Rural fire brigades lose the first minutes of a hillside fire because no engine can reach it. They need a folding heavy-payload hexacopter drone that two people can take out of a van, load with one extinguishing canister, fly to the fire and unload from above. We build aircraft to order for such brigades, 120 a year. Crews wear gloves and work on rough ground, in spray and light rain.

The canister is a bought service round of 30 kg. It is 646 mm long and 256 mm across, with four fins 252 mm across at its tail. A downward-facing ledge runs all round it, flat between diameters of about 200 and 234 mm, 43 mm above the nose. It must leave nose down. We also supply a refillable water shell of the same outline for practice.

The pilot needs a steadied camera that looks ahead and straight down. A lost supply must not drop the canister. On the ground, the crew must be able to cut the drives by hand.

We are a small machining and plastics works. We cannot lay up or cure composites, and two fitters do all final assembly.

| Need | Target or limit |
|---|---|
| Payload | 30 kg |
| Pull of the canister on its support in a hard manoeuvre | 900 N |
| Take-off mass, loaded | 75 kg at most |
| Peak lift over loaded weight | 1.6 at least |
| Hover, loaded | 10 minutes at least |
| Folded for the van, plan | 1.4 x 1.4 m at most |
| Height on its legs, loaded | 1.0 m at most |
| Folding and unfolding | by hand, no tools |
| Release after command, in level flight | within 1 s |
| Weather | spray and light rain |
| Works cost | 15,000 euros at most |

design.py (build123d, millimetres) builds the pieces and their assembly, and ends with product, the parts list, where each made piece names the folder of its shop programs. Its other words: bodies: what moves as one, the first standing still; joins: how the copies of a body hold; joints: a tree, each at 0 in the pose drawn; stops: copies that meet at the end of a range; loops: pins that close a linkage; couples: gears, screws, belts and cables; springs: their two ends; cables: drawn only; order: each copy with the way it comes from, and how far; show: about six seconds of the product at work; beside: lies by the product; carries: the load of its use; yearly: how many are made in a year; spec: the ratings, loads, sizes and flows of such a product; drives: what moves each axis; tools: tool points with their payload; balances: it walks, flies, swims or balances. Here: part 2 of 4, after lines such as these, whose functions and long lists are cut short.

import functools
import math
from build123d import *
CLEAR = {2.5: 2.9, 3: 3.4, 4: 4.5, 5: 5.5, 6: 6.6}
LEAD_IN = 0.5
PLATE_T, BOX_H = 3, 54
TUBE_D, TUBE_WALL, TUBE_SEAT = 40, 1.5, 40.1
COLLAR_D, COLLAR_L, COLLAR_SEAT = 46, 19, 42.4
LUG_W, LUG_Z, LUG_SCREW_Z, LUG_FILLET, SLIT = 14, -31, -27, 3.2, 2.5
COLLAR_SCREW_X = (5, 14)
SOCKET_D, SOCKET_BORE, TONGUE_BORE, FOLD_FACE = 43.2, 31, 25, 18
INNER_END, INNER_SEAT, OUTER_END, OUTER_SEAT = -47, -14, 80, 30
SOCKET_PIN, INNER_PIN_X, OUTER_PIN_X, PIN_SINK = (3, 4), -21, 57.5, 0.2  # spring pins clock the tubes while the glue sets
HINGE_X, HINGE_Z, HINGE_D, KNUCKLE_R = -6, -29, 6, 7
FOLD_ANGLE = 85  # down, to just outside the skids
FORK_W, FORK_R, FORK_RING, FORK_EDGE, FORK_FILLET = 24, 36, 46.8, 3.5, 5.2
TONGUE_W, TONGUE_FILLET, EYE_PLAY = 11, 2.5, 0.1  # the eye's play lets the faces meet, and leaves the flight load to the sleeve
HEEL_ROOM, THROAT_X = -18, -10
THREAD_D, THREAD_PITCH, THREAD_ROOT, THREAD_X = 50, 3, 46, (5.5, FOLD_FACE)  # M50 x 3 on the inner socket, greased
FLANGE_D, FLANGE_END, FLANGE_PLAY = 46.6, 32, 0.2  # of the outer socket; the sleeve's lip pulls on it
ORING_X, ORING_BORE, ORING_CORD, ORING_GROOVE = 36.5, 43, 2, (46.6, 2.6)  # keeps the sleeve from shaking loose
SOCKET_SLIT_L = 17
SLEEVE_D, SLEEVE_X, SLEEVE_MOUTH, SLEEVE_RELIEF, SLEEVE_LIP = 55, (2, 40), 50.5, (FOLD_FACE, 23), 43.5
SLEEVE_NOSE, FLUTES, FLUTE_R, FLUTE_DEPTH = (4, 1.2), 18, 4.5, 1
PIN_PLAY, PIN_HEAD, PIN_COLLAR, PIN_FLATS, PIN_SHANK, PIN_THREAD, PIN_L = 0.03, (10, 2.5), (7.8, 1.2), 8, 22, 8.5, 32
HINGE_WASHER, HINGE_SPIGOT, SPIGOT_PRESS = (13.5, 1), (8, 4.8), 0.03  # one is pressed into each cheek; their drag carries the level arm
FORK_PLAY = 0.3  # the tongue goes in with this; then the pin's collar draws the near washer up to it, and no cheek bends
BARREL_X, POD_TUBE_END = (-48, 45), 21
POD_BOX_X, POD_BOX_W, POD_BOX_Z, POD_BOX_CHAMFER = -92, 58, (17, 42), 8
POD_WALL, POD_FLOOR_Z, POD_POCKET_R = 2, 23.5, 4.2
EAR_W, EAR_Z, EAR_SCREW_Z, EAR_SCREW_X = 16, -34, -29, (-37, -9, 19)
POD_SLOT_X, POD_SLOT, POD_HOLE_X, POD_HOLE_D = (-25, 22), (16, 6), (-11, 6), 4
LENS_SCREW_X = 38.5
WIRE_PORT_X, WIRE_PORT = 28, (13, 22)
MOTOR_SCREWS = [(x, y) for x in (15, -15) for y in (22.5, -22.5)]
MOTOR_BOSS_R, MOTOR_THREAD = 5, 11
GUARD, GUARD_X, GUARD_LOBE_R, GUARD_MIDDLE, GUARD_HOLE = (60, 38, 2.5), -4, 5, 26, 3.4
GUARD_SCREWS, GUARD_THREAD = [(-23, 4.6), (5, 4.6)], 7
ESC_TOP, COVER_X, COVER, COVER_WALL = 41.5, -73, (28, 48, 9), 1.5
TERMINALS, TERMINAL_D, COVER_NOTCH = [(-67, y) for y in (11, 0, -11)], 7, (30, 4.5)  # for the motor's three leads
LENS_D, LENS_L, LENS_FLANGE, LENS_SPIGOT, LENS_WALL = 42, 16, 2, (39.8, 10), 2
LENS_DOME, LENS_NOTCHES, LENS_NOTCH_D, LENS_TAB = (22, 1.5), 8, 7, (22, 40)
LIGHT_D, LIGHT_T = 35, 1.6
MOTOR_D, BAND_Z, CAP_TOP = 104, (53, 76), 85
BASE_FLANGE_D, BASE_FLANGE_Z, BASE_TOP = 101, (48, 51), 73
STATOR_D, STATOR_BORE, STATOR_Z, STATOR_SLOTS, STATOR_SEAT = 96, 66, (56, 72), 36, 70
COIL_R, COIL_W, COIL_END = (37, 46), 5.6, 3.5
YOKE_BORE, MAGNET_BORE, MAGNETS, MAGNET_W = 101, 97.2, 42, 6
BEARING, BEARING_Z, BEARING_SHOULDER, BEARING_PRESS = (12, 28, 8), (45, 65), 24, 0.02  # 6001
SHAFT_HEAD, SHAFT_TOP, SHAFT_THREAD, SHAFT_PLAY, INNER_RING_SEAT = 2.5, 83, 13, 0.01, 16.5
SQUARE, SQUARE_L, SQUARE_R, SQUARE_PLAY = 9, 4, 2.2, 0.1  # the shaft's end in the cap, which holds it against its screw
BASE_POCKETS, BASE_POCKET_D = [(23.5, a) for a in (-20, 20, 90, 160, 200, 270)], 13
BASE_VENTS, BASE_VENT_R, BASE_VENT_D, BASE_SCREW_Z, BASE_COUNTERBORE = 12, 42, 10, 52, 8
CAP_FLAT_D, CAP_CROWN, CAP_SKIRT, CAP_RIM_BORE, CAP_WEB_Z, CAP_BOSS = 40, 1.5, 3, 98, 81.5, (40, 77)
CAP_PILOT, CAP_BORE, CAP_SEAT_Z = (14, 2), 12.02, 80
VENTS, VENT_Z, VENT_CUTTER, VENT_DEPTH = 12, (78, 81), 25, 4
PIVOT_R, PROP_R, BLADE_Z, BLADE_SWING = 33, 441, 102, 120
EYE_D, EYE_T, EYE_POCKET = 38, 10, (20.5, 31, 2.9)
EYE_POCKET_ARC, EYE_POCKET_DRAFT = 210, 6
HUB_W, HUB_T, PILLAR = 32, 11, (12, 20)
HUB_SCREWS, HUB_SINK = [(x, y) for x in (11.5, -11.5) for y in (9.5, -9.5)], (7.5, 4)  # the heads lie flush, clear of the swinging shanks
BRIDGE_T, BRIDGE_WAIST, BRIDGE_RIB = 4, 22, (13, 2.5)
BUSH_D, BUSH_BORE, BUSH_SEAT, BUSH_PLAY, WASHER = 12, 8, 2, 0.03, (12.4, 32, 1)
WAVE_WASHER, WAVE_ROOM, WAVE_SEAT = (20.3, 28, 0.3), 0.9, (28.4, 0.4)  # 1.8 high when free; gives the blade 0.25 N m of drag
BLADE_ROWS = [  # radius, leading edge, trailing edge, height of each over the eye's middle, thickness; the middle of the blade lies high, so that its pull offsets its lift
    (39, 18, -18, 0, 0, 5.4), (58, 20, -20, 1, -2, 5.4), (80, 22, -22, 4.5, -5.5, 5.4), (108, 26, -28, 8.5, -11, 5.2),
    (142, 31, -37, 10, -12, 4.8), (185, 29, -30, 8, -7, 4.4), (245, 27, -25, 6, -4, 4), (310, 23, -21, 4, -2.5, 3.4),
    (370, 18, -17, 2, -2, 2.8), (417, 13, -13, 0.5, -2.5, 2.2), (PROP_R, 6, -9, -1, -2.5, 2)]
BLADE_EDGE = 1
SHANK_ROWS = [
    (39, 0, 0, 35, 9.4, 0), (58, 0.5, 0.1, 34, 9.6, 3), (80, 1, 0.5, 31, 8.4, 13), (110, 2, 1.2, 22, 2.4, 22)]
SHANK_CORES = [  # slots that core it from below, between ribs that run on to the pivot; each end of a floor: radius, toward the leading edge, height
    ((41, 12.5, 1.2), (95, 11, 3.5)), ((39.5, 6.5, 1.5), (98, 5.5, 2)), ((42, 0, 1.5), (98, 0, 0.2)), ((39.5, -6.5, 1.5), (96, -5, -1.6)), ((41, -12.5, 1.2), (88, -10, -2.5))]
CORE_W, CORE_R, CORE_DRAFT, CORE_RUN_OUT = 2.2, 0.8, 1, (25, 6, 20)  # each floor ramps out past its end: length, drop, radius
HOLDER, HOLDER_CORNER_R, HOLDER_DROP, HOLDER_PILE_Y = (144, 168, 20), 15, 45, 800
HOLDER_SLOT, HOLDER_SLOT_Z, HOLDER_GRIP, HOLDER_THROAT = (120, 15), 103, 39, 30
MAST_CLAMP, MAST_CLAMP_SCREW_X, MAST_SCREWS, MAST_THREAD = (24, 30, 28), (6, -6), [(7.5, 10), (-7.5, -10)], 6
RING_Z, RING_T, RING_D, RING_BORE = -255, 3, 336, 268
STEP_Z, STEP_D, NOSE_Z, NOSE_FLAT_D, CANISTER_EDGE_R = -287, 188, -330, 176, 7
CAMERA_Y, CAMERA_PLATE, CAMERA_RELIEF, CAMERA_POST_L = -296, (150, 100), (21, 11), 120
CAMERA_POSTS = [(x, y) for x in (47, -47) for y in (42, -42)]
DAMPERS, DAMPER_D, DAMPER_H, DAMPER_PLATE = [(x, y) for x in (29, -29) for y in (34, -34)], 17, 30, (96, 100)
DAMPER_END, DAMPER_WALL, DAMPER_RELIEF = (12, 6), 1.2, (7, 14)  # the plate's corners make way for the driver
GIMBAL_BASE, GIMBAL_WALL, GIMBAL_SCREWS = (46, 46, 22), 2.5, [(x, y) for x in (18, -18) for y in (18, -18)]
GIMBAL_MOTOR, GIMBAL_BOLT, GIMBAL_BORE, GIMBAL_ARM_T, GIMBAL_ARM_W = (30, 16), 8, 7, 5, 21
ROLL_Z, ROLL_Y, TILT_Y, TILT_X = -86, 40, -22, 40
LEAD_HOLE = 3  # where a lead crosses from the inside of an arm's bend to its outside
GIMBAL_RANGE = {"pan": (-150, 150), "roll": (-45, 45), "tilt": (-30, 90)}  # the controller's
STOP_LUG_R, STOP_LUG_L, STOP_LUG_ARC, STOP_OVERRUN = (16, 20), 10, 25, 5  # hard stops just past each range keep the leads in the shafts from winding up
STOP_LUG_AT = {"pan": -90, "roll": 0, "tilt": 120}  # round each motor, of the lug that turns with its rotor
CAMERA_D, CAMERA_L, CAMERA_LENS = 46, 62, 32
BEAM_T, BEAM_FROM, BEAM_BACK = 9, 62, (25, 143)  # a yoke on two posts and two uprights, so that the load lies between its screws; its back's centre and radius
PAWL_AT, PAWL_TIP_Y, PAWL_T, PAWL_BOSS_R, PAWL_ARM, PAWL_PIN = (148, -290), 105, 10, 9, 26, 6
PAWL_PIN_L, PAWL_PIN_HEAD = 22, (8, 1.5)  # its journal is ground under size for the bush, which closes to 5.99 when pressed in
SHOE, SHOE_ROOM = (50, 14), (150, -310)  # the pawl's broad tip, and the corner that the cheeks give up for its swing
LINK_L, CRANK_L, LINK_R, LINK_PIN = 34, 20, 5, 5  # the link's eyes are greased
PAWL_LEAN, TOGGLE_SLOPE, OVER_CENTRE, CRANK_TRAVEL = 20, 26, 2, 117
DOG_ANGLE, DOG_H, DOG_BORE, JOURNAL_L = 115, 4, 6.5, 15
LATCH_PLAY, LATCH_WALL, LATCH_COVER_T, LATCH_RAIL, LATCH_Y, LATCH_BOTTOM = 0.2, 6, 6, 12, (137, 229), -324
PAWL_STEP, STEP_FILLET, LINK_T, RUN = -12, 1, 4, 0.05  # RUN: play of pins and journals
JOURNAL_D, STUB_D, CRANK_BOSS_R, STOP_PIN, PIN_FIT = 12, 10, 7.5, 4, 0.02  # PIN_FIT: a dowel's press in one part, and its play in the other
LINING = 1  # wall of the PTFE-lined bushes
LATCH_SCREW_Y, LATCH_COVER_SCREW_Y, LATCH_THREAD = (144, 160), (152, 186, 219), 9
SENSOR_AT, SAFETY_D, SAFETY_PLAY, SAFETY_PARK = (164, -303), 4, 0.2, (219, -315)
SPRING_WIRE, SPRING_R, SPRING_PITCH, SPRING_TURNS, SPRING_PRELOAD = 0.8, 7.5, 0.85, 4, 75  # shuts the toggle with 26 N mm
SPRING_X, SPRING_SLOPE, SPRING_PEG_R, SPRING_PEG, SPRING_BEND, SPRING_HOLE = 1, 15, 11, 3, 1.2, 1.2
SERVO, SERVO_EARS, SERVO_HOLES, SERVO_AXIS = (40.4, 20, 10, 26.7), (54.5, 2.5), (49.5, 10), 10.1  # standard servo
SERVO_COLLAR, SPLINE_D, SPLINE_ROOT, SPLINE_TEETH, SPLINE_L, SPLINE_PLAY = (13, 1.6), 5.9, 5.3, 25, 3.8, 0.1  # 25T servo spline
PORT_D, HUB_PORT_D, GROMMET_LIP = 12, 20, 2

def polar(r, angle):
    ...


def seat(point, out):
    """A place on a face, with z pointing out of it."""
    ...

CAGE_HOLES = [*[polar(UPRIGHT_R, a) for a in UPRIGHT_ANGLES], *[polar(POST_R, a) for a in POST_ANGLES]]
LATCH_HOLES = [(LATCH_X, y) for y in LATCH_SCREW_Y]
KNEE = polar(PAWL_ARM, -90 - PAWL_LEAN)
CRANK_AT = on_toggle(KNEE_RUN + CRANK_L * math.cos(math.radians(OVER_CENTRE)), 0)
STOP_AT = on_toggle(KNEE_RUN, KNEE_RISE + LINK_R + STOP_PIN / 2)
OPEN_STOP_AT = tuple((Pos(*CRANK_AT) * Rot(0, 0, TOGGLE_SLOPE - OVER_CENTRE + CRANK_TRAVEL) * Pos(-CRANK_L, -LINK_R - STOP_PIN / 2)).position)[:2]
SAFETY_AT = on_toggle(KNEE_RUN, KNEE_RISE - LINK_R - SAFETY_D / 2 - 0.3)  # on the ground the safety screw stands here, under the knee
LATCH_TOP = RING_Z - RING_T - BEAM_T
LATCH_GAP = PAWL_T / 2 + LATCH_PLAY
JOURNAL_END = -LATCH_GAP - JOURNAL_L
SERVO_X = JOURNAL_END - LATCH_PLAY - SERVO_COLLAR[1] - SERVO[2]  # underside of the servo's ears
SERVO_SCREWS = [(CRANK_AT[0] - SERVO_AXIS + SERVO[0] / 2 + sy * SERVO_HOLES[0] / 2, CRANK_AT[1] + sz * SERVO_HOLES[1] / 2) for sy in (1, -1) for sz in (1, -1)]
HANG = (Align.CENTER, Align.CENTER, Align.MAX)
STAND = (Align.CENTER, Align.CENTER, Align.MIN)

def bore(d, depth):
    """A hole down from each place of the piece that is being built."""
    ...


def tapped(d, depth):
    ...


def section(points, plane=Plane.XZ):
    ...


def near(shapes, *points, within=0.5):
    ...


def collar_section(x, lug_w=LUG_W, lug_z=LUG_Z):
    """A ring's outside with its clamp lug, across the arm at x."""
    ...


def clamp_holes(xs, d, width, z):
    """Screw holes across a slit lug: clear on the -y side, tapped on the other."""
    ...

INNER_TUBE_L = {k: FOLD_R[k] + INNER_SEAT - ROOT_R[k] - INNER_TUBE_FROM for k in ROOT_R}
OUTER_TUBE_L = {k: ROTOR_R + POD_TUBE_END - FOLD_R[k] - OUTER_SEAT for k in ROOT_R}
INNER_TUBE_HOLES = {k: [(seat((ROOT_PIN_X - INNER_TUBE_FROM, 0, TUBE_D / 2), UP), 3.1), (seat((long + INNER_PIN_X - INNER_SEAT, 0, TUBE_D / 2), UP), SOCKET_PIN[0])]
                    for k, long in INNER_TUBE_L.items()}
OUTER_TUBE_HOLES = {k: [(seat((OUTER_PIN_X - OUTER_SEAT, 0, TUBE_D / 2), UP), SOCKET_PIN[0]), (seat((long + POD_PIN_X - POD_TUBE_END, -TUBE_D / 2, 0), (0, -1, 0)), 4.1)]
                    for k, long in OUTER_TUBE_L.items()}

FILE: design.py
def make_tube(length, holes):
    with BuildPart() as tube:
        with BuildSketch(Plane.YZ):
            Circle(TUBE_D / 2)
            Circle(TUBE_D / 2 - TUBE_WALL, mode=Mode.SUBTRACT)
        extrude(amount=length)
        for place, d in holes:  # for the pins that clock its two ends
            with Locations(place):
                bore(d, TUBE_D / 2)
    return tube.part


def make_side_inner_tube():
    return make_tube(INNER_TUBE_L["side"], INNER_TUBE_HOLES["side"])


def make_corner_inner_tube():
    return make_tube(INNER_TUBE_L["corner"], INNER_TUBE_HOLES["corner"])


def make_side_outer_tube():
    return make_tube(OUTER_TUBE_L["side"], OUTER_TUBE_HOLES["side"])


def make_corner_outer_tube():
    return make_tube(OUTER_TUBE_L["corner"], OUTER_TUBE_HOLES["corner"])


def make_clamp_collar():
    with BuildPart() as collar:
        extrude(collar_section(0), COLLAR_L)
        with Locations(seat((COLLAR_L, 0, 0), (1, 0, 0))):
            bore(COLLAR_SEAT, COLLAR_L)
        Box(COLLAR_L, SLIT, -LUG_Z, align=(Align.MIN, Align.CENTER, Align.MAX), mode=Mode.SUBTRACT)
        clamp_holes(COLLAR_SCREW_X, 3, LUG_W, LUG_SCREW_Z)
    return collar.part


def make_mast_clamp():
    long, wide, high = MAST_CLAMP
    with BuildPart() as clamp:
        with BuildSketch(Plane.YZ) as sketch:
            add(Plane.YZ.to_local_coords(collar_section(0)))
            Rectangle(wide, high, align=(Align.CENTER, Align.MIN))
            fillet(sketch.vertices().filter_by(lambda v: 1 < v.Y < high - 1), LUG_FILLET)
        extrude(amount=long / 2, both=True)
        with Locations(seat((long / 2, 0, 0), (1, 0, 0))):
            bore(TUBE_SEAT, long)
            Cone(TUBE_SEAT / 2, TUBE_SEAT / 2 + LEAD_IN, LEAD_IN, align=HANG, mode=Mode.SUBTRACT)
        Box(long, SLIT, -LUG_Z, align=HANG, mode=Mode.SUBTRACT)
        clamp_holes(MAST_CLAMP_SCREW_X, 3, LUG_W, LUG_SCREW_Z)
        with Locations(*[(x, y, high) for x, y in MAST_SCREWS]):
            tapped(3, MAST_THREAD)
    return clamp.part


def make_blade_holder():
    """Origin on the arm's axis."""
    wide, high, thick = HOLDER
    with BuildPart() as holder:
        with BuildSketch():
            with Locations((0, high / 2 - HOLDER_DROP)):
                RectangleRounded(wide, high, HOLDER_CORNER_R)
            with Locations((0, HOLDER_SLOT_Z)):
                RectangleRounded(*HOLDER_SLOT, 5, mode=Mode.SUBTRACT)
            Circle(HOLDER_GRIP / 2, mode=Mode.SUBTRACT)
            Polygon((0, HOLDER_THROAT / 2 - 3), (0, 3 - HOLDER_THROAT / 2), (wide / 2, -HOLDER_THROAT), (wide / 2, HOLDER_THROAT), align=None, mode=Mode.SUBTRACT)
        extrude(amount=thick)
    return holder.part


KNUCKLE_X = (HINGE_X - KNUCKLE_R, HINGE_X + KNUCKLE_R)
COLLAR_NECK = COLLAR_SEAT - 0.04
FORK_GAP = TONGUE_W + 2 * HINGE_WASHER[1] + FORK_PLAY
WASHER_END = TONGUE_W / 2 + HINGE_WASHER[1] + HINGE_SPIGOT[1]
INNER_PIN, OUTER_PIN = Pos(INNER_PIN_X, 0, COLLAR_D / 2), Pos(OUTER_PIN_X, 0, SOCKET_D / 2)


def socket_slit(end):
    with BuildSketch() as sketch:
        with Locations((end, 0)):
            SlotOverall(2 * SOCKET_SLIT_L, SLIT)
    return sketch.sketch


def make_inner_socket():
    r, neck, tube, thread, root = COLLAR_D / 2, COLLAR_NECK / 2, TUBE_SEAT / 2, THREAD_D / 2, THREAD_ROOT / 2
    with BuildPart() as socket:
        revolve(section([(INNER_END, tube + 0.3), (INNER_END, neck), (INNER_END + COLLAR_L, neck), (INNER_END + COLLAR_L, r), (KNUCKLE_X[1], r), (THREAD_X[0], root), (THREAD_X[0], thread),
                         (FOLD_FACE - 2, thread), (FOLD_FACE, root), (FOLD_FACE, SOCKET_BORE / 2), (INNER_SEAT, SOCKET_BORE / 2), (INNER_SEAT, tube), (INNER_END + 0.3, tube)], Plane.XY), Axis.X)
        with BuildSketch(mode=Mode.PRIVATE) as bead:
            with Locations((HINGE_X, SOCKET_BORE / 2)):
                Rectangle(2 * KNUCKLE_R, FORK_R - SOCKET_BORE / 2, align=(Align.CENTER, Align.MIN))
            fillet(bead.vertices().group_by(Axis.Y)[-1], FORK_EDGE)
        with BuildSketch(Plane.YZ.offset(KNUCKLE_X[0]), mode=Mode.PRIVATE) as lug:
            Circle(FORK_RING / 2)
            Rectangle(FORK_W, FORK_R + 1, align=(Align.CENTER, Align.MAX))
            fillet(lug.vertices().filter_by(lambda v: -FORK_R < v.Y < -1), FORK_FILLET)
        add(revolve(bead.sketch, Axis.X, mode=Mode.PRIVATE) & extrude(lug.sketch, 2 * KNUCKLE_R, mode=Mode.PRIVATE))
        for start, ceiling in ((HEEL_ROOM, HINGE_Z + KNUCKLE_R), (THROAT_X, 0)):  # the heel stops against the first; the tongue lies in the second
            with BuildSketch(Plane.XY.offset(ceiling)):
                with Locations((FOLD_FACE + LUG_FILLET, -FORK_PLAY / 2)):
                    RectangleRounded(2 * (FOLD_FACE + LUG_FILLET - start), FORK_GAP, LUG_FILLET)
            extrude(amount=-FORK_R, mode=Mode.SUBTRACT)
        extrude(socket_slit(INNER_END), -FORK_R, mode=Mode.SUBTRACT)
        with Locations(seat((HINGE_X, FORK_W / 2, HINGE_Z), (0, 1, 0))):
            bore(HINGE_SPIGOT[0], FORK_W)
        with Locations(INNER_PIN):
            bore(SOCKET_PIN[0], r)
    return socket.part


def tongue_side():
    """The tongue seen from the side. Its back wraps the eye and runs on into the heel, which lies flat on its stop when the arm hangs."""
    back = 90 + FOLD_ANGLE
    with BuildSketch(Plane.XZ) as sketch:
        with Locations((HINGE_X, HINGE_Z)):
            Circle(KNUCKLE_R)
            Rectangle(KNUCKLE_R, 2 * KNUCKLE_R, align=Align.MIN, rotation=back)
            with Locations((0, -2 * KNUCKLE_R)):
                Rectangle(FOLD_FACE - HINGE_X, 2 * KNUCKLE_R - HINGE_Z, align=Align.MIN)
        fillet(near(sketch.vertices(), (HINGE_X, HINGE_Z + KNUCKLE_R)), LUG_FILLET)
    return sketch.sketch

def make_outer_socket():
    r, neck, tube, flange, way = SOCKET_D / 2, COLLAR_NECK / 2, TUBE_SEAT / 2, FLANGE_D / 2, TONGUE_BORE / 2
    with BuildPart() as socket:
        revolve(section([(FOLD_FACE, way), (FOLD_FACE, flange), (FLANGE_END, flange), (FLANGE_END, r), (OUTER_END - COLLAR_L, r), (OUTER_END - COLLAR_L, neck), (OUTER_END, neck),
                         (OUTER_END, tube + 0.3), (OUTER_END - 0.3, tube), (OUTER_SEAT, tube), (OUTER_SEAT, way)], Plane.XY), Axis.X)
        with BuildSketch(mode=Mode.PRIVATE) as turned:
            Polygon((FOLD_FACE, way), (FOLD_FACE, flange), (KNUCKLE_X[1], flange), (KNUCKLE_X[1], FORK_R), (HEEL_ROOM, FORK_R), (HEEL_ROOM, way), align=None)
            fillet(near(turned.vertices(), (KNUCKLE_X[1], flange)), TONGUE_FILLET)
        add(revolve(turned.sketch, Axis.X, mode=Mode.PRIVATE) & extrude(tongue_side(), TONGUE_W / 2, both=True, mode=Mode.PRIVATE))
        extrude(socket_slit(OUTER_END), -FORK_R, mode=Mode.SUBTRACT)
        with Locations(seat((HINGE_X, TONGUE_W / 2, HINGE_Z), (0, 1, 0))):
            bore(HINGE_D + EYE_PLAY, TONGUE_W)
        with Locations(OUTER_PIN):
            bore(SOCKET_PIN[0], r)
    return socket.part


def make_lock_sleeve():
    """A union nut: it screws on the inner socket, and its lip draws the outer one's face against it."""
    r, mouth, thread, pilot, lip, groove = (d / 2 for d in (SLEEVE_D, SLEEVE_MOUTH, THREAD_D, FLANGE_D + FLANGE_PLAY, SLEEVE_LIP, ORING_GROOVE[0]))
    (nose, tail), (g0, g1) = SLEEVE_X, (ORING_X + s * ORING_GROOVE[1] / 2 for s in (-1, 1))
    with BuildPart() as sleeve:
        revolve(section([(nose + 0.3, mouth), (nose, mouth + 0.3), (nose, r - SLEEVE_NOSE[1]), (nose + SLEEVE_NOSE[0], r), (tail - 1.5, r), (tail, r - 1.5), (tail, lip),
                         (g1, lip), (g1, groove), (g0, groove), (g0, lip), (FLANGE_END, lip), (FLANGE_END, pilot), (SLEEVE_RELIEF[1], pilot), (SLEEVE_RELIEF[1], mouth),
                         (SLEEVE_RELIEF[0], mouth), (SLEEVE_RELIEF[0], thread), (THREAD_X[0], thread), (THREAD_X[0], mouth)], Plane.XY), Axis.X)
        with BuildSketch(Plane.YZ):
            with PolarLocations(r - FLUTE_DEPTH + FLUTE_R, FLUTES):
                Circle(FLUTE_R)
        extrude(amount=tail, mode=Mode.SUBTRACT)
    return sleeve.part


def make_hinge_pin():
    shank, thread = (HINGE_D - PIN_PLAY) / 2, 5 / 2  # M5
    with BuildPart() as pin:
        revolve(section([(0, 0), (shank, 0), (shank, shank - thread - PIN_SHANK), (thread, -PIN_SHANK), (thread, LEAD_IN - PIN_L), (thread - LEAD_IN, -PIN_L), (0, -PIN_L)]), Axis.Z)
        Cylinder(PIN_COLLAR[0] / 2, PIN_COLLAR[1], align=STAND)
        with BuildSketch(Plane.XY.offset(PIN_COLLAR[1])):
            Circle(PIN_HEAD[0] / 2)
            Rectangle(PIN_HEAD[0], PIN_FLATS, mode=Mode.INTERSECT)
        extrude(amount=PIN_HEAD[1])
    return pin.part


def make_hinge_washer():
    """z = 0 on the face that rubs on the tongue."""
    (d, thick), eye, spigot, end = HINGE_WASHER, HINGE_D / 2, (HINGE_SPIGOT[0] + SPIGOT_PRESS) / 2, WASHER_END - TONGUE_W / 2
    with BuildPart() as washer:
        revolve(section([(eye, 0), (d / 2 - 0.4, 0), (d / 2, 0.4), (d / 2, thick), (spigot, thick), (spigot, end - LEAD_IN), (spigot - 0.15, end), (eye, end)]), Axis.Z)
    return washer.part


# ---------------------------------------------------------------- pods

def pod_box_outline(z, inset=0.0):
    with BuildSketch(Plane.XY.offset(z)) as sketch:
        with Locations(((POD_BOX_X + BARREL_X[1]) / 2, 0)):
            Rectangle(BARREL_X[1] - POD_BOX_X, POD_BOX_W)
        chamfer(sketch.vertices(), POD_BOX_CHAMFER)
        if inset:
            offset(amount=-inset, kind=Kind.INTERSECTION)
            with Locations(*[(x, math.copysign(POD_BOX_W / 2, y)) for x, y in MOTOR_SCREWS]):  # bosses under the motor
                SlotOverall(POD_BOX_W - 2 * (MOTOR_SCREWS[0][1] - MOTOR_BOSS_R), 2 * MOTOR_BOSS_R, rotation=90, mode=Mode.SUBTRACT)
            fillet(sketch.vertices().filter_by(lambda v: abs(v.Y) > POD_BOX_W / 2 - inset - 0.1 or abs(v.X) > 40), POD_POCKET_R)
    return sketch.sketch


def pod_section():
    """The extrusion that the mount is cut from: barrel, ears and controller box."""
    with BuildSketch(Plane.YZ.offset(POD_BOX_X)) as sketch:
        add(Plane.YZ.to_local_coords(collar_section(0, EAR_W, EAR_Z)))
        with Locations((0, sum(POD_BOX_Z) / 2)):
            Rectangle(POD_BOX_W, POD_BOX_Z[1] - POD_BOX_Z[0])
    return sketch.sketch


def make_pod_mount():
    with BuildPart() as mount:
        extrude(pod_section(), BARREL_X[1] - POD_BOX_X)
        with Locations((BARREL_X[0], 0, POD_BOX_Z[0])):
            Box(-POD_BOX_X, POD_BOX_W, -2 * EAR_Z, align=(Align.MAX, Align.CENTER, Align.MAX), mode=Mode.SUBTRACT)
        with BuildSketch(Plane.XY.offset(POD_BOX_Z[0])):
            Rectangle(-4 * POD_BOX_X, 2 * POD_BOX_W)
            add(pod_box_outline(0), mode=Mode.SUBTRACT)
        extrude(amount=POD_BOX_Z[1], mode=Mode.SUBTRACT)
        extrude(pod_box_outline(POD_FLOOR_Z, POD_WALL), POD_BOX_Z[1], mode=Mode.SUBTRACT)
        with Locations(seat((BARREL_X[1], 0, 0), (1, 0, 0))):
            bore(TUBE_SEAT, BARREL_X[1] - POD_BOX_X)
        Box(-2 * POD_BOX_X, SLIT, -EAR_Z, align=HANG, mode=Mode.SUBTRACT)
        with BuildSketch(Plane.XY.offset(POD_FLOOR_Z)):
            with Locations((WIRE_PORT_X, 0)):
                RectangleRounded(*WIRE_PORT, POD_POCKET_R)
        extrude(amount=-POD_FLOOR_Z, mode=Mode.SUBTRACT)
        with BuildSketch(Plane.XZ):
            with Locations(*[(x, 0) for x in POD_SLOT_X]):
                SlotOverall(*POD_SLOT, rotation=90)
            with Locations(*[(x, 0) for x in POD_HOLE_X]):
                Circle(POD_HOLE_D / 2)
            with Locations((LENS_SCREW_X, 0)):
                Circle(3 / 2)
        extrude(amount=COLLAR_D, both=True, mode=Mode.SUBTRACT)
        clamp_holes(EAR_SCREW_X, 4, EAR_W, EAR_SCREW_Z)
        with Locations(*[(x, y, POD_BOX_Z[1]) for x, y in MOTOR_SCREWS]):
            tapped(4, MOTOR_THREAD)
        with Locations(*[seat((x, y, EAR_Z), (0, 0, -1)) for x, y in GUARD_SCREWS]):
            tapped(3, GUARD_THREAD)
    return mount.part


GUARD_LOBES = [(GUARD_X + sx * (GUARD[0] / 2 - GUARD_LOBE_R), sy * (GUARD[1] / 2 - GUARD_LOBE_R)) for sx in (1, -1, 0) for sy in (1, -1)]


def make_guard_plate():
    with BuildPart() as plate:
        with BuildSketch():
            with Locations((GUARD_X, 0)):
                Rectangle(GUARD[0] - GUARD_LOBE_R, GUARD[1] - GUARD_LOBE_R)
                RectangleRounded(GUARD_MIDDLE, GUARD[1], GUARD_LOBE_R)
            with Locations(*GUARD_LOBES[:4]):
                Circle(GUARD_LOBE_R)
            with Locations(*GUARD_LOBES, *GUARD_SCREWS):
                Circle(GUARD_HOLE / 2, mode=Mode.SUBTRACT)
        extrude(amount=GUARD[2])
    return plate.part


def make_esc():
    with BuildPart() as esc:
        extrude(pod_box_outline(POD_FLOOR_Z, POD_WALL + 0.1), ESC_TOP - POD_FLOOR_Z)
        with Locations(*[seat((COVER_X - 5, y, ESC_TOP), (0, 1, 0)) for y in (9.5, -9.5)]):  # its capacitors
            Cylinder(5, 17)
        with Locations(*[(x, y, ESC_TOP) for x, y in TERMINALS]):  # each with its lug and M3 screw
            Cylinder(TERMINAL_D / 2, 3, align=STAND)
            Cylinder(2.75, 5, align=STAND)
    return esc.part


def cover_body(wall):
    with BuildPart() as body:
        with BuildSketch():
            RectangleRounded(COVER[0] - 2 * wall, COVER[1] - 2 * wall, 6 - wall)
        extrude(amount=COVER[2] - wall, taper=8)
        fillet(body.edges().group_by(Axis.Z)[-1], 2.5 - wall)
    return body.part


def make_controller_cover():
    with BuildPart() as cover:
        add(cover_body(0))
        add(cover_body(COVER_WALL), mode=Mode.SUBTRACT)
        with BuildSketch():  # the motor's leads come in here
            with Locations((COVER[0] / 2, 0)):
                Rectangle(COVER[0] / 2, COVER_NOTCH[0])
        extrude(amount=COVER_NOTCH[1], taper=5, mode=Mode.SUBTRACT)
    return cover.part


LIGHT_Z = 3  # the light board's seat, over the barrel's end


def lens_moulding():
    """z along the arm, 0 on the barrel's end; the tab points to +x."""
    r, spigot, draft = LENS_D / 2, LENS_SPIGOT[0] / 2, 0.3
    inner, dome = spigot - LENS_WALL, LENS_DOME[0] / 2
    with BuildPart() as lens:
        revolve(section([(0, LENS_L + LENS_DOME[1]), (dome - 1, LENS_L + LENS_DOME[1]), (dome, LENS_L), (r - 1.5, LENS_L), (r - draft, LENS_L - 1.2), (r, LENS_FLANGE),
                         (COLLAR_D / 2, LENS_FLANGE), (COLLAR_D / 2, 0), (spigot, 0), (spigot - draft / 2, -LENS_SPIGOT[1]), (inner + draft, -LENS_SPIGOT[1]), (inner, LIGHT_Z),
                         (inner - 1.5, LIGHT_Z), (inner - 1.5 - draft, LENS_L - LENS_WALL), (dome - LENS_WALL, LENS_L - LENS_WALL),
                         (dome - LENS_WALL - 1, LENS_L - LENS_WALL + LENS_DOME[1]), (0, LENS_L - LENS_WALL + LENS_DOME[1])]), Axis.Z)
        with BuildSketch() as tab:
            Rectangle(LENS_TAB[1], LENS_TAB[0], align=(Align.MIN, Align.CENTER))
            fillet(tab.vertices().group_by(Axis.X)[-1], 8)
            Circle(r, mode=Mode.SUBTRACT)
            with Locations((LENS_TAB[1] - 6, 0)):
                SlotOverall(8, 3.5, rotation=90, mode=Mode.SUBTRACT)
        extrude(amount=LENS_FLANGE)
        with Locations((0, 0, LENS_L - 6)):
            with PolarLocations(r + 1.2, LENS_NOTCHES, start_angle=180 / LENS_NOTCHES):
                Cone(LENS_NOTCH_D / 2, LENS_NOTCH_D / 2 + 0.5, 7, align=STAND, mode=Mode.SUBTRACT)
    return lens.part


LENS_HOLES, LENS_HOLE_D = [seat((0, s * LENS_SPIGOT[0] / 2, LENS_SCREW_X - BARREL_X[1]), (0, s, 0)) for s in (1, -1)], 3.1


def make_lens():
    with BuildPart() as lens:
        add(lens_moulding())
        with Locations(*LENS_HOLES):
            bore(LENS_HOLE_D, 2 * LENS_WALL)
    return lens.part


def make_light_board():
    with BuildPart() as board:
        Cylinder(LIGHT_D / 2, LIGHT_T, align=STAND)
    return board.part


# ---------------------------------------------------------------- motors

def make_motor_base():
    hub, flange, ring, (low, high) = STATOR_BORE / 2, BASE_FLANGE_D / 2, (BEARING[1] - BEARING_PRESS) / 2, BEARING_Z
    with BuildPart() as base:
        revolve(section([(ring + LEAD_IN, POD_BOX_Z[1]), (hub, POD_BOX_Z[1]), (hub, BASE_FLANGE_Z[0]), (flange, BASE_FLANGE_Z[0]), (flange, BASE_FLANGE_Z[1]),
                         (STATOR_SEAT / 2, BASE_FLANGE_Z[1]), (STATOR_SEAT / 2, STATOR_Z[0]), (hub, STATOR_Z[0]), (hub, BASE_TOP - LEAD_IN), (hub - LEAD_IN, BASE_TOP),
                         (ring + LEAD_IN, BASE_TOP), (ring, BASE_TOP - LEAD_IN), (ring, high), (BEARING_SHOULDER / 2, high), (BEARING_SHOULDER / 2, low + BEARING[2]),
                         (ring, low + BEARING[2]), (ring, POD_BOX_Z[1] + LEAD_IN)]), Axis.Z)
        with Locations(*[(x, y, BASE_TOP) for x, y in MOTOR_SCREWS]):
            bore(BASE_COUNTERBORE, BASE_TOP - BASE_SCREW_Z)
            bore(CLEAR[4], BASE_TOP)
        with Locations(*[(*polar(*p), BASE_TOP) for p in BASE_POCKETS]):
            bore(BASE_POCKET_D, BASE_TOP)
        with Locations((0, 0, BASE_TOP)):
            with PolarLocations(BASE_VENT_R, BASE_VENTS):
                bore(BASE_VENT_D, BASE_TOP)
    return base.part


def make_stator():
    high = STATOR_Z[1] - STATOR_Z[0]
    with BuildPart() as stator:
        with BuildSketch(Plane.XY.offset(STATOR_Z[0])):
            Circle(STATOR_D / 2)
            Circle(STATOR_BORE / 2 + 0.02, mode=Mode.SUBTRACT)
            with PolarLocations(STATOR_D / 2, STATOR_SLOTS, start_angle=180 / STATOR_SLOTS):
                Rectangle(2 * (STATOR_D / 2 - COIL_R[0]), 0.8, mode=Mode.SUBTRACT)
        extrude(amount=high)
        with Locations((0, 0, sum(STATOR_Z) / 2)):
            with PolarLocations(sum(COIL_R) / 2, STATOR_SLOTS):
                Box(COIL_R[1] - COIL_R[0], COIL_W, high + 2 * COIL_END)
    return stator.part


def make_magnet_ring():
    with BuildPart() as ring:
        with BuildSketch(Plane.XY.offset(BAND_Z[0])):
            Circle(MOTOR_D / 2)
            Circle(YOKE_BORE / 2 + 0.02, mode=Mode.SUBTRACT)
        extrude(amount=BAND_Z[1] - BAND_Z[0])
        with Locations((0, 0, sum(STATOR_Z) / 2)):
            with PolarLocations(MAGNET_BORE / 2, MAGNETS):
                Box((YOKE_BORE - MAGNET_BORE) / 2 + 0.2, MAGNET_W, STATOR_Z[1] - STATOR_Z[0], align=(Align.MIN, Align.CENTER, Align.CENTER))
    return ring.part


def make_motor_shaft():
    with BuildPart() as shaft:
        with Locations((0, 0, BEARING_Z[0])):
            Cylinder((BEARING[0] - SHAFT_PLAY) / 2, SHAFT_TOP - SQUARE_L - BEARING_Z[0], align=STAND)
            chamfer(shaft.edges().sort_by(Axis.Z)[-1], LEAD_IN)
            Cylinder(INNER_RING_SEAT / 2, SHAFT_HEAD, align=HANG)
        with BuildSketch(Plane.XY.offset(SHAFT_TOP)):
            RectangleRounded(SQUARE, SQUARE, SQUARE_R)
        extrude(amount=-SQUARE_L)
        with Locations((0, 0, SHAFT_TOP)):
            tapped(5, SHAFT_THREAD)
    return shaft.part


SPACER_L, SPACER_D, SPACER_BORE = BEARING_Z[1] - BEARING_Z[0] - BEARING[2], 16, BEARING[0] + 0.2


def make_bearing_spacer():
    with BuildPart() as spacer:
        Cylinder(SPACER_D / 2, SPACER_L, align=STAND)
        Hole(SPACER_BORE / 2)
    return spacer.part


VENT_R = MOTOR_D / 2 - VENT_DEPTH + VENT_CUTTER / 2


def make_rotor_cap():
    r, yoke, skirt = MOTOR_D / 2, YOKE_BORE / 2, BAND_Z[1] - CAP_SKIRT
    pilot, top = (CAP_PILOT[0] - 0.04) / 2, CAP_TOP + CAP_PILOT[1]
    with BuildPart() as cap:
        revolve(section([(CLEAR[5] / 2, top), (pilot - LEAD_IN, top), (pilot, top - LEAD_IN), (pilot, CAP_TOP), (CAP_FLAT_D / 2, CAP_TOP), (r - 1, CAP_TOP - CAP_CROWN),
                         (r, CAP_TOP - CAP_CROWN - 1), (r, BAND_Z[1]), (yoke, BAND_Z[1]), (yoke, skirt), (CAP_RIM_BORE / 2, skirt), (CAP_RIM_BORE / 2, CAP_WEB_Z),
                         (CAP_BOSS[0] / 2, CAP_WEB_Z), (CAP_BOSS[0] / 2, CAP_BOSS[1]), (INNER_RING_SEAT / 2, CAP_BOSS[1]), (INNER_RING_SEAT / 2, BASE_TOP),
                         (CAP_BORE / 2, BASE_TOP), (CAP_BORE / 2, CAP_SEAT_Z), (CLEAR[5] / 2, CAP_SEAT_Z)]), Axis.Z)
        with BuildSketch(Plane.XY.offset(CAP_SEAT_Z)):
            RectangleRounded(SQUARE + SQUARE_PLAY, SQUARE + SQUARE_PLAY, SQUARE_R)
        extrude(amount=SQUARE_L, mode=Mode.SUBTRACT)
        with Locations((0, 0, VENT_Z[1])):
            with PolarLocations(VENT_R, VENTS):
                bore(VENT_CUTTER, VENT_Z[1] - VENT_Z[0])
        with Locations(*[(x, y, CAP_TOP) for x, y in HUB_SCREWS]):
            bore(4, CAP_TOP - CAP_BOSS[1])
    return cap.part


# ---------------------------------------------------------------- propellers

HUB_TOP = CAP_TOP + HUB_T
BRIDGE_Z = HUB_TOP + EYE_T + 2 * WASHER[2] + WAVE_ROOM - WAVE_SEAT[1]
BRIDGE_TOP = BRIDGE_Z + BRIDGE_T + BRIDGE_RIB[1]
PIVOTS = [(PIVOT_R, 0), (-PIVOT_R, 0)]
HUB_RECESS = 7.5
BUSH_L = BRIDGE_Z - HUB_TOP + 2 * BUSH_SEAT  # the pivot screw draws the bridge down hard on it


def make_prop_hub():
    with BuildPart() as hub:
        with BuildSketch(Plane.XY.offset(CAP_TOP)):
            SlotCenterToCenter(2 * PIVOT_R, HUB_W)
        extrude(amount=HUB_T)
        with BuildSketch(Plane.XY.offset(HUB_TOP)):
            RectangleRounded(*PILLAR, 4)
        extrude(amount=BRIDGE_Z - HUB_TOP)
        with Locations(seat((0, 0, CAP_TOP), (0, 0, -1))):  # pilot, and room for the shaft's screw
            bore(CAP_PILOT[0], HUB_RECESS)
        with Locations(*[(x, y, HUB_TOP) for x, y in HUB_SCREWS]):
            bore(*HUB_SINK)
            bore(CLEAR[4], HUB_T)
        with Locations(*[(x, y, HUB_TOP) for x, y in PIVOTS]):
            bore(BUSH_D, BUSH_SEAT)
            bore(5, HUB_T)
    return hub.part


def make_prop_bridge():
    with BuildPart() as bridge:
        with BuildSketch(Plane.XY.offset(BRIDGE_Z)) as sketch:
            with Locations(*PIVOTS):
                Circle(HUB_W / 2)
            Rectangle(2 * PIVOT_R, BRIDGE_WAIST)
            fillet(sketch.vertices().filter_by(lambda v: abs(v.Y) > 1), 10)
        extrude(amount=BRIDGE_T)
        with BuildSketch(Plane.XY.offset(BRIDGE_Z + BRIDGE_T)):
            SlotCenterToCenter(2 * PIVOT_R, BRIDGE_RIB[0])
        extrude(amount=BRIDGE_RIB[1])
        with Locations(*[seat((x, y, BRIDGE_Z), (0, 0, -1)) for x, y in PIVOTS]):
            bore(*WAVE_SEAT)
            bore(BUSH_D, BUSH_SEAT)
            bore(CLEAR[5], BRIDGE_TOP - BRIDGE_Z)
    return bridge.part


def make_pivot_bush():
    with BuildPart() as bush:
        Cylinder((BUSH_D - BUSH_PLAY) / 2, BUSH_L, align=STAND)
        chamfer(bush.edges().filter_by(GeomType.CIRCLE), 0.3)
        Hole(BUSH_BORE / 2)
    return bush.part


def make_blade_washer():
    return make_ring(*WASHER)


def camber(radius, lead, trail):
    return 0.03 * (lead - trail) * min((radius - BLADE_ROWS[0][0]) / 60, 1)


def airfoil(radius, lead, trail, lead_z, trail_z, thick, hand):
    """A blade's section; its edges end in small lands, where the mould parts."""
    crown = camber(radius, lead, trail)
    shape = ((0, 0), (0.05, 0.5), (0.15, 0.85), (0.33, 1), (0.55, 0.85), (0.8, 0.45), (1, 0))
    skins = [[Vector(radius - PIVOT_R, hand * (lead + (trail - lead) * t), lead_z + (trail_z - lead_z) * t + 4 * crown * t * (1 - t) + side * (BLADE_EDGE + (thick - BLADE_EDGE) * full) / 2)
              for t, full in shape] for side in (1, -1)]
    return Face(Wire([*[Edge.make_spline(skin, parameters=[math.sqrt(t) for t, _ in shape]) for skin in skins], *[Edge.make_line(skins[0][k], skins[1][k]) for k in (0, -1)]]))


def shank_core(ends, hand):
    """The room between two ribs under the shank; its rounded floor follows the top skin."""
    start, end = [Vector(radius - PIVOT_R, hand * y, z) for radius, y, z in ends]
    along, (ramp, drop, blend) = Vector(end.X - start.X, end.Y - start.Y, 0), CORE_RUN_OUT
    base, long = Plane((start.X, start.Y, 0), x_dir=along, z_dir=(0, 0, 1)), along.length
    with BuildPart() as core:
        with BuildSketch(base.offset(-EYE_T)):
            SlotOverall(long + 2 * ramp, CORE_W, align=(Align.MIN, Align.CENTER))
        extrude(amount=2 * EYE_T, taper=CORE_DRAFT)
        with BuildSketch(Plane(base.origin, x_dir=along, z_dir=-base.y_dir)) as side:
            Polygon((0, -EYE_T), (long + ramp, -EYE_T), (long + ramp, end.Z - drop), (long, end.Z), (0, start.Z), align=None)
            fillet(near(side.vertices(), (long, end.Z, 0)), blend)
        extrude(amount=CORE_W, both=True, mode=Mode.INTERSECT)
        fillet([e for face in core.faces().filter_by(lambda f: f.normal_at().Z > 0.5) for e in face.edges() if e.length > CORE_W], CORE_R)
    return core.part


@functools.cache
def make_blade(hand):
    """Origin in the middle of the eye; hand 1 turns anticlockwise from above."""
    r, half, (inner, outer, deep) = EYE_D / 2, EYE_T / 2, EYE_POCKET
    slots = [shank_core(ends, hand) for ends in SHANK_CORES]
    with BuildPart() as blade:
        loft([airfoil(*row, hand) for row in BLADE_ROWS])
        revolve(section([(0, -half), (r - 0.15, -half), (r, 0), (r - 0.15, half), (0, half)]), Axis.Z)
        for radius, y, z, wide, thick, pitch in SHANK_ROWS:
            with BuildSketch(Plane.YZ.offset(radius - PIVOT_R)):
                with Locations((hand * y, z)):
                    SlotOverall(wide, thick, rotation=hand * pitch)
        loft()
        add(slots, mode=Mode.SUBTRACT)
        for s in (1, -1):  # the inner half of the eye is cored from both faces, between a boss and a rim of full height
            with BuildSketch(Plane.XY.offset(s * half)):
                SlotArc(Edge.make_circle((inner + outer) / 4, start_angle=180 - EYE_POCKET_ARC / 2, end_angle=180 + EYE_POCKET_ARC / 2), (outer - inner) / 2)
            extrude(amount=deep, dir=(0, 0, -s), taper=EYE_POCKET_DRAFT, mode=Mode.SUBTRACT)
        Hole(BUSH_D / 2 + 0.1)
    return blade.part


def make_ccw_blade():
    return make_blade(1)


def make_cw_blade():
    return make_blade(-1)


# ---------------------------------------------------------------- camera mount and gimbal

CAMERA_PLATE_HOLES = {CLEAR[4]: CAMERA_POSTS + DAMPERS, PORT_D: [(0, 0)]}
DAMPER_PLATE_HOLES = {CLEAR[4]: DAMPERS, CLEAR[3]: GIMBAL_SCREWS, PORT_D: [(0, 0)]}


def make_flat(size, radius, relief, ends, holes):
    """A plate with the corners cut back at one end or both."""
    with BuildPart() as plate:
        with BuildSketch():
            RectangleRounded(*size, radius)
            with Locations(*[(side * size[0] / 2, end * size[1] / 2) for side in (1, -1) for end in ends]):
                RectangleRounded(2 * relief[0], 2 * relief[1], min(relief) - 1, mode=Mode.SUBTRACT)
            for d, places in holes.items():
                with Locations(*places):
                    Circle(d / 2, mode=Mode.SUBTRACT)
        extrude(amount=PLATE_T)
    return plate.part


def make_camera_plate():
    return make_flat(CAMERA_PLATE, 2, CAMERA_RELIEF, (-1,), CAMERA_PLATE_HOLES)


def make_damper_plate():
    return make_flat(DAMPER_PLATE, 4, DAMPER_RELIEF, (1, -1), DAMPER_PLATE_HOLES)


# Each motor's place: origin on its stator's back, z toward its rotor
PAN_MOTOR = Pos(0, 0, -GIMBAL_BASE[2]) * Rot(180, 0, 0)
ROLL_MOTOR = Pos(0, ROLL_Y, ROLL_Z) * Rot(90, 0, 0)
TILT_MOTOR = Pos(TILT_X, TILT_Y, ROLL_Z) * Rot(0, -90, 0)
GIMBAL_BOLTS = [(GIMBAL_BOLT, 0), (-GIMBAL_BOLT, 0)]
STATOR_BACK = Pos(0, 0, -GIMBAL_ARM_T) * Rot(180, 0, 0)  # the far face of the arm that carries a stator
ROTOR_BACK = Pos(0, 0, GIMBAL_MOTOR[1] + GIMBAL_ARM_T)  # and of the one that a rotor carries
PAN_LEAD_Z = -GIMBAL_BASE[2] - GIMBAL_MOTOR[1] - GIMBAL_ARM_T - LEAD_HOLE / 2
ROLL_LEAD_Y = ROLL_Y - GIMBAL_MOTOR[1] - GIMBAL_ARM_T - LEAD_HOLE / 2


def motor_seats(*places):
    """Discs that take a gimbal motor, with its screw holes and cable way."""
    with Locations(*places):
        Cylinder(GIMBAL_MOTOR[0] / 2 + 1, GIMBAL_ARM_T, align=HANG)
        bore(GIMBAL_BORE, GIMBAL_ARM_T)
        with Locations(*GIMBAL_BOLTS):
            bore(CLEAR[2.5], GIMBAL_ARM_T)


def stop_lug():
    """It stands beside a gimbal motor, on a foot in the motor's seat; z = 0 on that seat."""
    (inner, outer), foot = STOP_LUG_R, GIMBAL_MOTOR[0] / 2 - 1
    with BuildPart() as lug:
        revolve(section([(foot, -GIMBAL_ARM_T), (outer, -GIMBAL_ARM_T), (outer, STOP_LUG_L), (inner, STOP_LUG_L), (inner, 0), (foot, 0)]), Axis.Z, STOP_LUG_ARC)
    return Rot(0, 0, -STOP_LUG_ARC / 2) * lug.part


def stator_lugs(motor, axis):
    """One for each end of the range; the pan's two fall together."""
    (low, high), past = GIMBAL_RANGE[axis], STOP_OVERRUN + STOP_LUG_ARC
    return [motor * Rot(0, 0, angle) for angle in sorted({(STOP_LUG_AT[axis] - end) % 360 for end in (low - past, high + past)})]


def rotor_lug(motor, axis):
    return motor * Pos(0, 0, GIMBAL_MOTOR[1]) * Rot(0, 0, STOP_LUG_AT[axis]) * Rot(180, 0, 0)

def elbow(plane, start, corner, end):
    """A bent strap of the gimbal along its middle line."""
    with BuildSketch(plane) as sketch:
        with BuildLine():
            FilletPolyline(start, corner, end, radius=14)
            offset(amount=GIMBAL_ARM_T / 2 - 0.2)
        make_face()
    return sketch.sketch


def make_gimbal_base():
    with BuildPart() as base:
        with BuildSketch():
            RectangleRounded(*GIMBAL_BASE[:2], 5)
        extrude(amount=-GIMBAL_BASE[2])
        with BuildSketch():
            Rectangle(GIMBAL_BASE[0] - 2 * GIMBAL_WALL, GIMBAL_BASE[1] - 2 * GIMBAL_WALL)
            with Locations(*GIMBAL_SCREWS):
                Rectangle(8, 8, mode=Mode.SUBTRACT)
        extrude(amount=GIMBAL_ARM_T - GIMBAL_BASE[2], mode=Mode.SUBTRACT)
        motor_seats(PAN_MOTOR * STATOR_BACK)
        with Locations(*stator_lugs(PAN_MOTOR, "pan")):
            add(stop_lug())
        with Locations(*GIMBAL_SCREWS):
            bore(2.3, 9)
    return base.part


def make_pan_arm():
    z, y = -GIMBAL_BASE[2] - GIMBAL_MOTOR[1] - GIMBAL_ARM_T / 2, ROLL_Y + GIMBAL_ARM_T / 2
    with BuildPart() as arm:
        extrude(elbow(Plane.YZ, (12, z), (y, z), (y, ROLL_Z + 12)), GIMBAL_ARM_W / 2, both=True)
        motor_seats(PAN_MOTOR * ROTOR_BACK, ROLL_MOTOR * STATOR_BACK)
        with Locations(rotor_lug(PAN_MOTOR, "pan"), *stator_lugs(ROLL_MOTOR, "roll")):
            add(stop_lug())
        with Locations(seat((0, y + GIMBAL_ARM_T, PAN_LEAD_Z), (0, 1, 0))):
            bore(LEAD_HOLE, GIMBAL_ARM_W)
    return arm.part


def make_roll_arm():
    y, x = ROLL_Y - GIMBAL_MOTOR[1] - GIMBAL_ARM_T / 2, TILT_X + GIMBAL_ARM_T / 2
    with BuildPart() as arm:
        extrude(elbow(Plane.XY.offset(ROLL_Z), (14, y), (x, y), (x, TILT_Y + 12)), GIMBAL_ARM_W / 2, both=True)
        motor_seats(ROLL_MOTOR * ROTOR_BACK, TILT_MOTOR * STATOR_BACK)
        with Locations(rotor_lug(ROLL_MOTOR, "roll"), *stator_lugs(TILT_MOTOR, "tilt")):
            add(stop_lug())
        with Locations(seat((x + GIMBAL_ARM_T, ROLL_LEAD_Y, ROLL_Z), (1, 0, 0))):
            bore(LEAD_HOLE, GIMBAL_ARM_W)
    return arm.part


def make_gimbal_stator():
    with BuildPart() as stator:
        Cylinder(GIMBAL_MOTOR[0] / 2, 4, align=STAND)
        Cylinder(GIMBAL_MOTOR[0] / 2 - 3, GIMBAL_MOTOR[1] - 4.05, align=STAND)
        Hole(GIMBAL_BORE / 2)
        with Locations(*[seat((x, y, 0), (0, 0, -1)) for x, y in GIMBAL_BOLTS]):
            bore(2.5, 4)
    return stator.part


def make_gimbal_rotor():
    with BuildPart() as rotor:
        with Locations((0, 0, GIMBAL_MOTOR[1])):
            Cylinder(GIMBAL_MOTOR[0] / 2, GIMBAL_MOTOR[1] - 4.5, align=HANG)
            bore(GIMBAL_BORE, 4)
            with Locations(*GIMBAL_BOLTS):
                bore(2.5, 4)
        with Locations((0, 0, GIMBAL_MOTOR[1] - 4)):
            bore(GIMBAL_MOTOR[0] - 5.9, GIMBAL_MOTOR[1])
    return rotor.part


CAMERA_SIDE = TILT_X - GIMBAL_MOTOR[1]


def make_camera_shell():
    """On the tilt axis, looking to -y; open at the front for the camera module."""
    motor = Pos(0, -TILT_Y, -ROLL_Z) * TILT_MOTOR
    with BuildPart() as shell:
        Cylinder(CAMERA_D / 2, CAMERA_L, rotation=(90, 0, 0))
        fillet(shell.edges().sort_by(Axis.Y)[-1], 12)
        Cylinder(GIMBAL_MOTOR[0] / 2, 2 * CAMERA_SIDE, rotation=(0, 90, 0))
        with Locations(seat((-CAMERA_SIDE, 0, 0), (-1, 0, 0))):  # balances the tilt motor
            Cylinder(GIMBAL_MOTOR[0] / 2 - 2, 7, align=STAND)
        fillet(shell.faces().sort_by(Axis.X)[0].edges(), 3)
        with Locations(rotor_lug(motor, "tilt")):
            add(stop_lug())
        with Locations(seat((0, -CAMERA_L / 2, 0), (0, -1, 0))):
            bore(CAMERA_LENS + 2.4, CAMERA_L - 8)
        with Locations(motor * Pos(0, 0, GIMBAL_MOTOR[1]) * Rot(180, 0, 0)):
            bore(GIMBAL_BORE, 12)
            with Locations(*GIMBAL_BOLTS):
                bore(CLEAR[2.5], 12)
                with Locations((0, 0, -GIMBAL_ARM_T)):
                    bore(5.5, 2 * CAMERA_SIDE + 10)  # the driver's way to the screws
    return shell.part


def make_camera():
    with BuildPart() as camera:
        with Locations(seat((0, -CAMERA_L / 2, 0), (0, -1, 0))):
            Cylinder(CAMERA_LENS / 2 + 1, CAMERA_L - 12, align=HANG)
            Cone(CAMERA_D / 2 - 1, CAMERA_D / 2 - 4, 4, align=STAND)
            with Locations((0, 0, 4)):
                bore(CAMERA_LENS - 4, 2)
                bore(CAMERA_LENS / 2, 4)
    return camera.part


# ---------------------------------------------------------------- release (all

BEAM_HOLES = [(x, y) for x, y in CAGE_HOLES if y > BEAM_FROM]
PAWL_NOSE = STEP_Z - PAWL_AT[1]


def across(points, x):
    """Places on a face of the latch that looks along x, for its sign."""
    return [seat((x, y, z), (math.copysign(1, x), 0, 0)) for y, z in points]


def make_latch_beam():
    with BuildPart() as beam:
        with BuildSketch() as sketch:
            with Locations((0, BEAM_BACK[0])):
                Circle(BEAM_BACK[1])
            Circle(RING_BORE / 2, mode=Mode.SUBTRACT)
            with Locations((0, BEAM_FROM)):
                Rectangle(RING_D, RING_D, align=(Align.CENTER, Align.MAX), mode=Mode.SUBTRACT)
            fillet(sketch.vertices().group_by(Axis.Y)[0], 5)
            with Locations(*BEAM_HOLES, *LATCH_HOLES):
                Circle(CLEAR[5] / 2, mode=Mode.SUBTRACT)
        extrude(amount=BEAM_T)
    return beam.part


def latch_outline(x):
    with BuildSketch(Plane.YZ.offset(x)) as sketch:
        with Locations((sum(LATCH_Y) / 2, (LATCH_TOP + LATCH_BOTTOM) / 2)):
            RectangleRounded(LATCH_Y[1] - LATCH_Y[0], LATCH_TOP - LATCH_BOTTOM, 2)
        with Locations(SHOE_ROOM):
            RectangleRounded(SHOE[0], SHOE[0], 6.2, align=Align.MAX, mode=Mode.SUBTRACT)
    return sketch.sketch


LATCH_COVER_SCREWS = [(y, LATCH_TOP - LATCH_RAIL / 2) for y in LATCH_COVER_SCREW_Y]
LATCH_BACK = -LATCH_GAP - LATCH_WALL
SERVO_PAD, SERVO_PAD_W = SERVO_X + SERVO_EARS[1], 8
DOG_END, DOG_ROOT = LATCH_BACK - LATCH_PLAY, LATCH_BACK - LATCH_PLAY - DOG_H


def make_latch_body():
    with BuildPart() as body:
        extrude(latch_outline(LATCH_BACK), LATCH_WALL + 2 * LATCH_GAP)
        with Locations((-LATCH_GAP, LATCH_Y[0], LATCH_TOP - LATCH_RAIL)):
            Box(2 * LATCH_GAP, LATCH_Y[1], -LATCH_BOTTOM, align=(Align.MIN, Align.MIN, Align.MAX), mode=Mode.SUBTRACT)
        with BuildSketch(Plane.YZ.offset(SERVO_PAD)):
            with Locations(*[(y, CRANK_AT[1]) for y, _ in SERVO_SCREWS[::2]]):
                SlotCenterToCenter(SERVO_HOLES[1], SERVO_PAD_W, rotation=90)
        extrude(amount=LATCH_BACK - SERVO_PAD)
        with BuildSketch(Plane.YZ.offset(JOURNAL_END)):  # a boss for the journal's bush, out from the near pad
            with Locations((SERVO_SCREWS[2][0] - SERVO_PAD_W / 2, CRANK_AT[1])):
                RectangleRounded(CRANK_AT[0] - SERVO_SCREWS[2][0] + (SERVO_PAD_W + SERVO[1]) / 2, SERVO_HOLES[1] + SERVO_PAD_W + 2, SERVO_PAD_W / 2, align=(Align.MIN, Align.CENTER))
        extrude(amount=LATCH_BACK - JOURNAL_END)
        with Locations(*across([CRANK_AT], JOURNAL_END)):
            bore(JOURNAL_D + 2 * LINING, JOURNAL_L)
        for places, d in (([PAWL_AT], PAWL_PIN), ([STOP_AT, OPEN_STOP_AT], STOP_PIN - PIN_FIT), ([SAFETY_AT, SAFETY_PARK], SAFETY_D + SAFETY_PLAY), ([SENSOR_AT], 5)):
            with Locations(*across(places, LATCH_BACK)):
                bore(d, LATCH_WALL)
        with Locations(*across(SERVO_SCREWS, SERVO_PAD)):
            tapped(4, LATCH_THREAD)
        with Locations(*across(LATCH_COVER_SCREWS, LATCH_GAP)):
            tapped(4, LATCH_THREAD)
        with Locations(*[(x, y, LATCH_TOP) for x, y in LATCH_HOLES]):
            bore(5, LATCH_RAIL)
    return body.part


def make_latch_cover():
    with BuildPart() as cover:
        extrude(latch_outline(LATCH_GAP), LATCH_COVER_T)
        for places, d in (([PAWL_AT], PAWL_PIN), ([CRANK_AT], STUB_D + 2 * LINING), ([SAFETY_AT, SAFETY_PARK], SAFETY_D), (LATCH_COVER_SCREWS, CLEAR[4])):
            with Locations(*across(places, LATCH_GAP + LATCH_COVER_T)):
                bore(d, LATCH_COVER_T)
    return cover.part


def make_pawl():
    """Origin on its pivot; the nose points to -y, the arm down."""
    reach, (ky, kz), (dy, dz) = PAWL_TIP_Y - PAWL_AT[0], KNEE, polar(LINK_R, -PAWL_LEAN)
    belly = (ky - dy, PAWL_STEP + 2)
    with BuildPart() as pawl:
        with BuildSketch(Plane.YZ) as sketch:
            Circle(PAWL_BOSS_R)
            Polygon((reach, PAWL_NOSE), (reach, PAWL_NOSE - 4), belly, (ky - dy, kz - dz), (ky + dy, kz + dz), polar(PAWL_BOSS_R, -PAWL_LEAN), (0, PAWL_NOSE), align=None)
            with Locations(KNEE):
                Circle(LINK_R)
            fillet(near(sketch.vertices(), belly, (-math.sqrt(PAWL_BOSS_R**2 - PAWL_NOSE**2), PAWL_NOSE)), LUG_FILLET + 1)
        extrude(amount=PAWL_T / 2, both=True)
        with BuildSketch(Plane.YZ):  # the shoe
            add(sketch.sketch_local)
            split(bisect_by=Plane.YZ.offset(reach + SHOE[1]), keep=Keep.BOTTOM)
        extrude(amount=SHOE[0] / 2, both=True)
        fillet(pawl.edges().filter_by(Axis.Z).filter_by(lambda e: abs(e.center().X) < PAWL_T and abs(e.center().Y - reach - SHOE[1]) < 0.01), STEP_FILLET)
        with BuildSketch(Plane.XZ):  # the link lies in this step
            with Locations((0, PAWL_STEP)):
                RectangleRounded(PAWL_T, PAWL_ARM, STEP_FILLET, align=(Align.MIN, Align.MAX))
        extrude(amount=2 * PAWL_BOSS_R, both=True, mode=Mode.SUBTRACT)
        with Locations(*across([(0, 0)], PAWL_T / 2)):
            bore(PAWL_PIN + 2 * LINING, PAWL_T)
        with Locations(*across([KNEE], PAWL_T / 2)):
            bore(LINK_PIN - PIN_FIT, PAWL_T)
    return pawl.part


def make_pawl_pin():
    """z = 0 under its head; it is pressed into the body's wall."""
    (head, high), tight, journal = PAWL_PIN_HEAD, (PAWL_PIN + PIN_FIT) / 2, (PAWL_PIN - PIN_PLAY) / 2
    with BuildPart() as pin:
        revolve(section([(0, -high), (head / 2, -high), (head / 2, 0), (tight, 0), (tight, LATCH_WALL - LEAD_IN), (journal, LATCH_WALL - LEAD_IN), (journal, PAWL_PIN_L - LEAD_IN),
                         (journal - LEAD_IN, PAWL_PIN_L), (0, PAWL_PIN_L)]), Axis.Z)
    return pin.part


def make_link():
    with BuildPart() as link:
        with BuildSketch():
            with Locations((LINK_L / 2, 0)):
                SlotCenterToCenter(LINK_L, 2 * LINK_R - 0.5)
            with Locations((0, 0), (LINK_L, 0)):
                Circle((LINK_PIN + RUN) / 2, mode=Mode.SUBTRACT)
        extrude(amount=LINK_T)
    return link.part


def spline(play=0.0):
    return [polar(((SPLINE_ROOT if k % 2 else SPLINE_D) + play) / 2, 180 * k / SPLINE_TEETH) for k in range(2 * SPLINE_TEETH)]


def dog_section(x, hand, spare=0.0):
    """One jaw of the clutch; the two touch at the angle 0."""
    with BuildSketch(Plane.YZ.offset(x)) as sketch:
        Circle((JOURNAL_D - RUN + spare) / 2)
        Circle(DOG_BORE / 2, mode=Mode.SUBTRACT)
        Polygon(*[(0, 0), *[polar(JOURNAL_D, hand * DOG_ANGLE * k / 2) for k in range(3)]][::hand], align=None, mode=Mode.INTERSECT)
    return sketch.sketch


def make_drive_dog():
    """It sits on the servo's spline, and runs in the crank's bush."""
    with BuildPart() as dog:
        with BuildSketch(Plane.YZ.offset(JOURNAL_END)):
            Circle((JOURNAL_D - RUN) / 2)
            Polygon(*spline(SPLINE_PLAY), align=None, mode=Mode.SUBTRACT)
        extrude(amount=DOG_ROOT - JOURNAL_END)
        extrude(dog_section(DOG_ROOT, -1), DOG_H, dir=(1, 0, 0))
    return dog.part


def make_crank():
    """Origin on its axis; the arm points to -y."""
    with BuildPart() as crank:
        with BuildSketch(Plane.YZ) as sketch:
            Circle(CRANK_BOSS_R)
            with Locations((-CRANK_L / 2, 0)):
                SlotCenterToCenter(CRANK_L, 2 * LINK_R)
            fillet(sketch.vertices().filter_by(lambda v: -CRANK_BOSS_R < v.X < -1), LUG_FILLET + 1)
        extrude(amount=-PAWL_T / 2)
        for d, x in ((JOURNAL_D - RUN, LATCH_BACK), (JOURNAL_D, PAWL_T / 2), (STUB_D - RUN, LATCH_GAP + LATCH_COVER_T)):
            with BuildSketch(Plane.YZ):
                Circle(d / 2)
            extrude(amount=x)
        extrude(dog_section(LATCH_BACK, 1), DOG_H, dir=(-1, 0, 0))
        with Locations(*across([(0, 0)], LATCH_BACK)):
            bore(DOG_BORE, LATCH_GAP + LATCH_COVER_T - LATCH_BACK)
        with Locations(*across([(-CRANK_L, 0)], -PAWL_T / 2)):
            bore(LINK_PIN - PIN_FIT, PAWL_T)
        with Locations(*across([(-SPRING_PEG_R, 0)], -PAWL_T / 2)):
            bore(SPRING_HOLE, PAWL_T)
    return crank.part


# The crank's spring, z along the crank: one leg lies under the body's rail, the other ends in a peg in the crank's arm
PEG_ANGLE, PEG_LEG = 180 + TOGGLE_SLOPE - OVER_CENTRE, math.sqrt(SPRING_PEG_R**2 - SPRING_R**2)
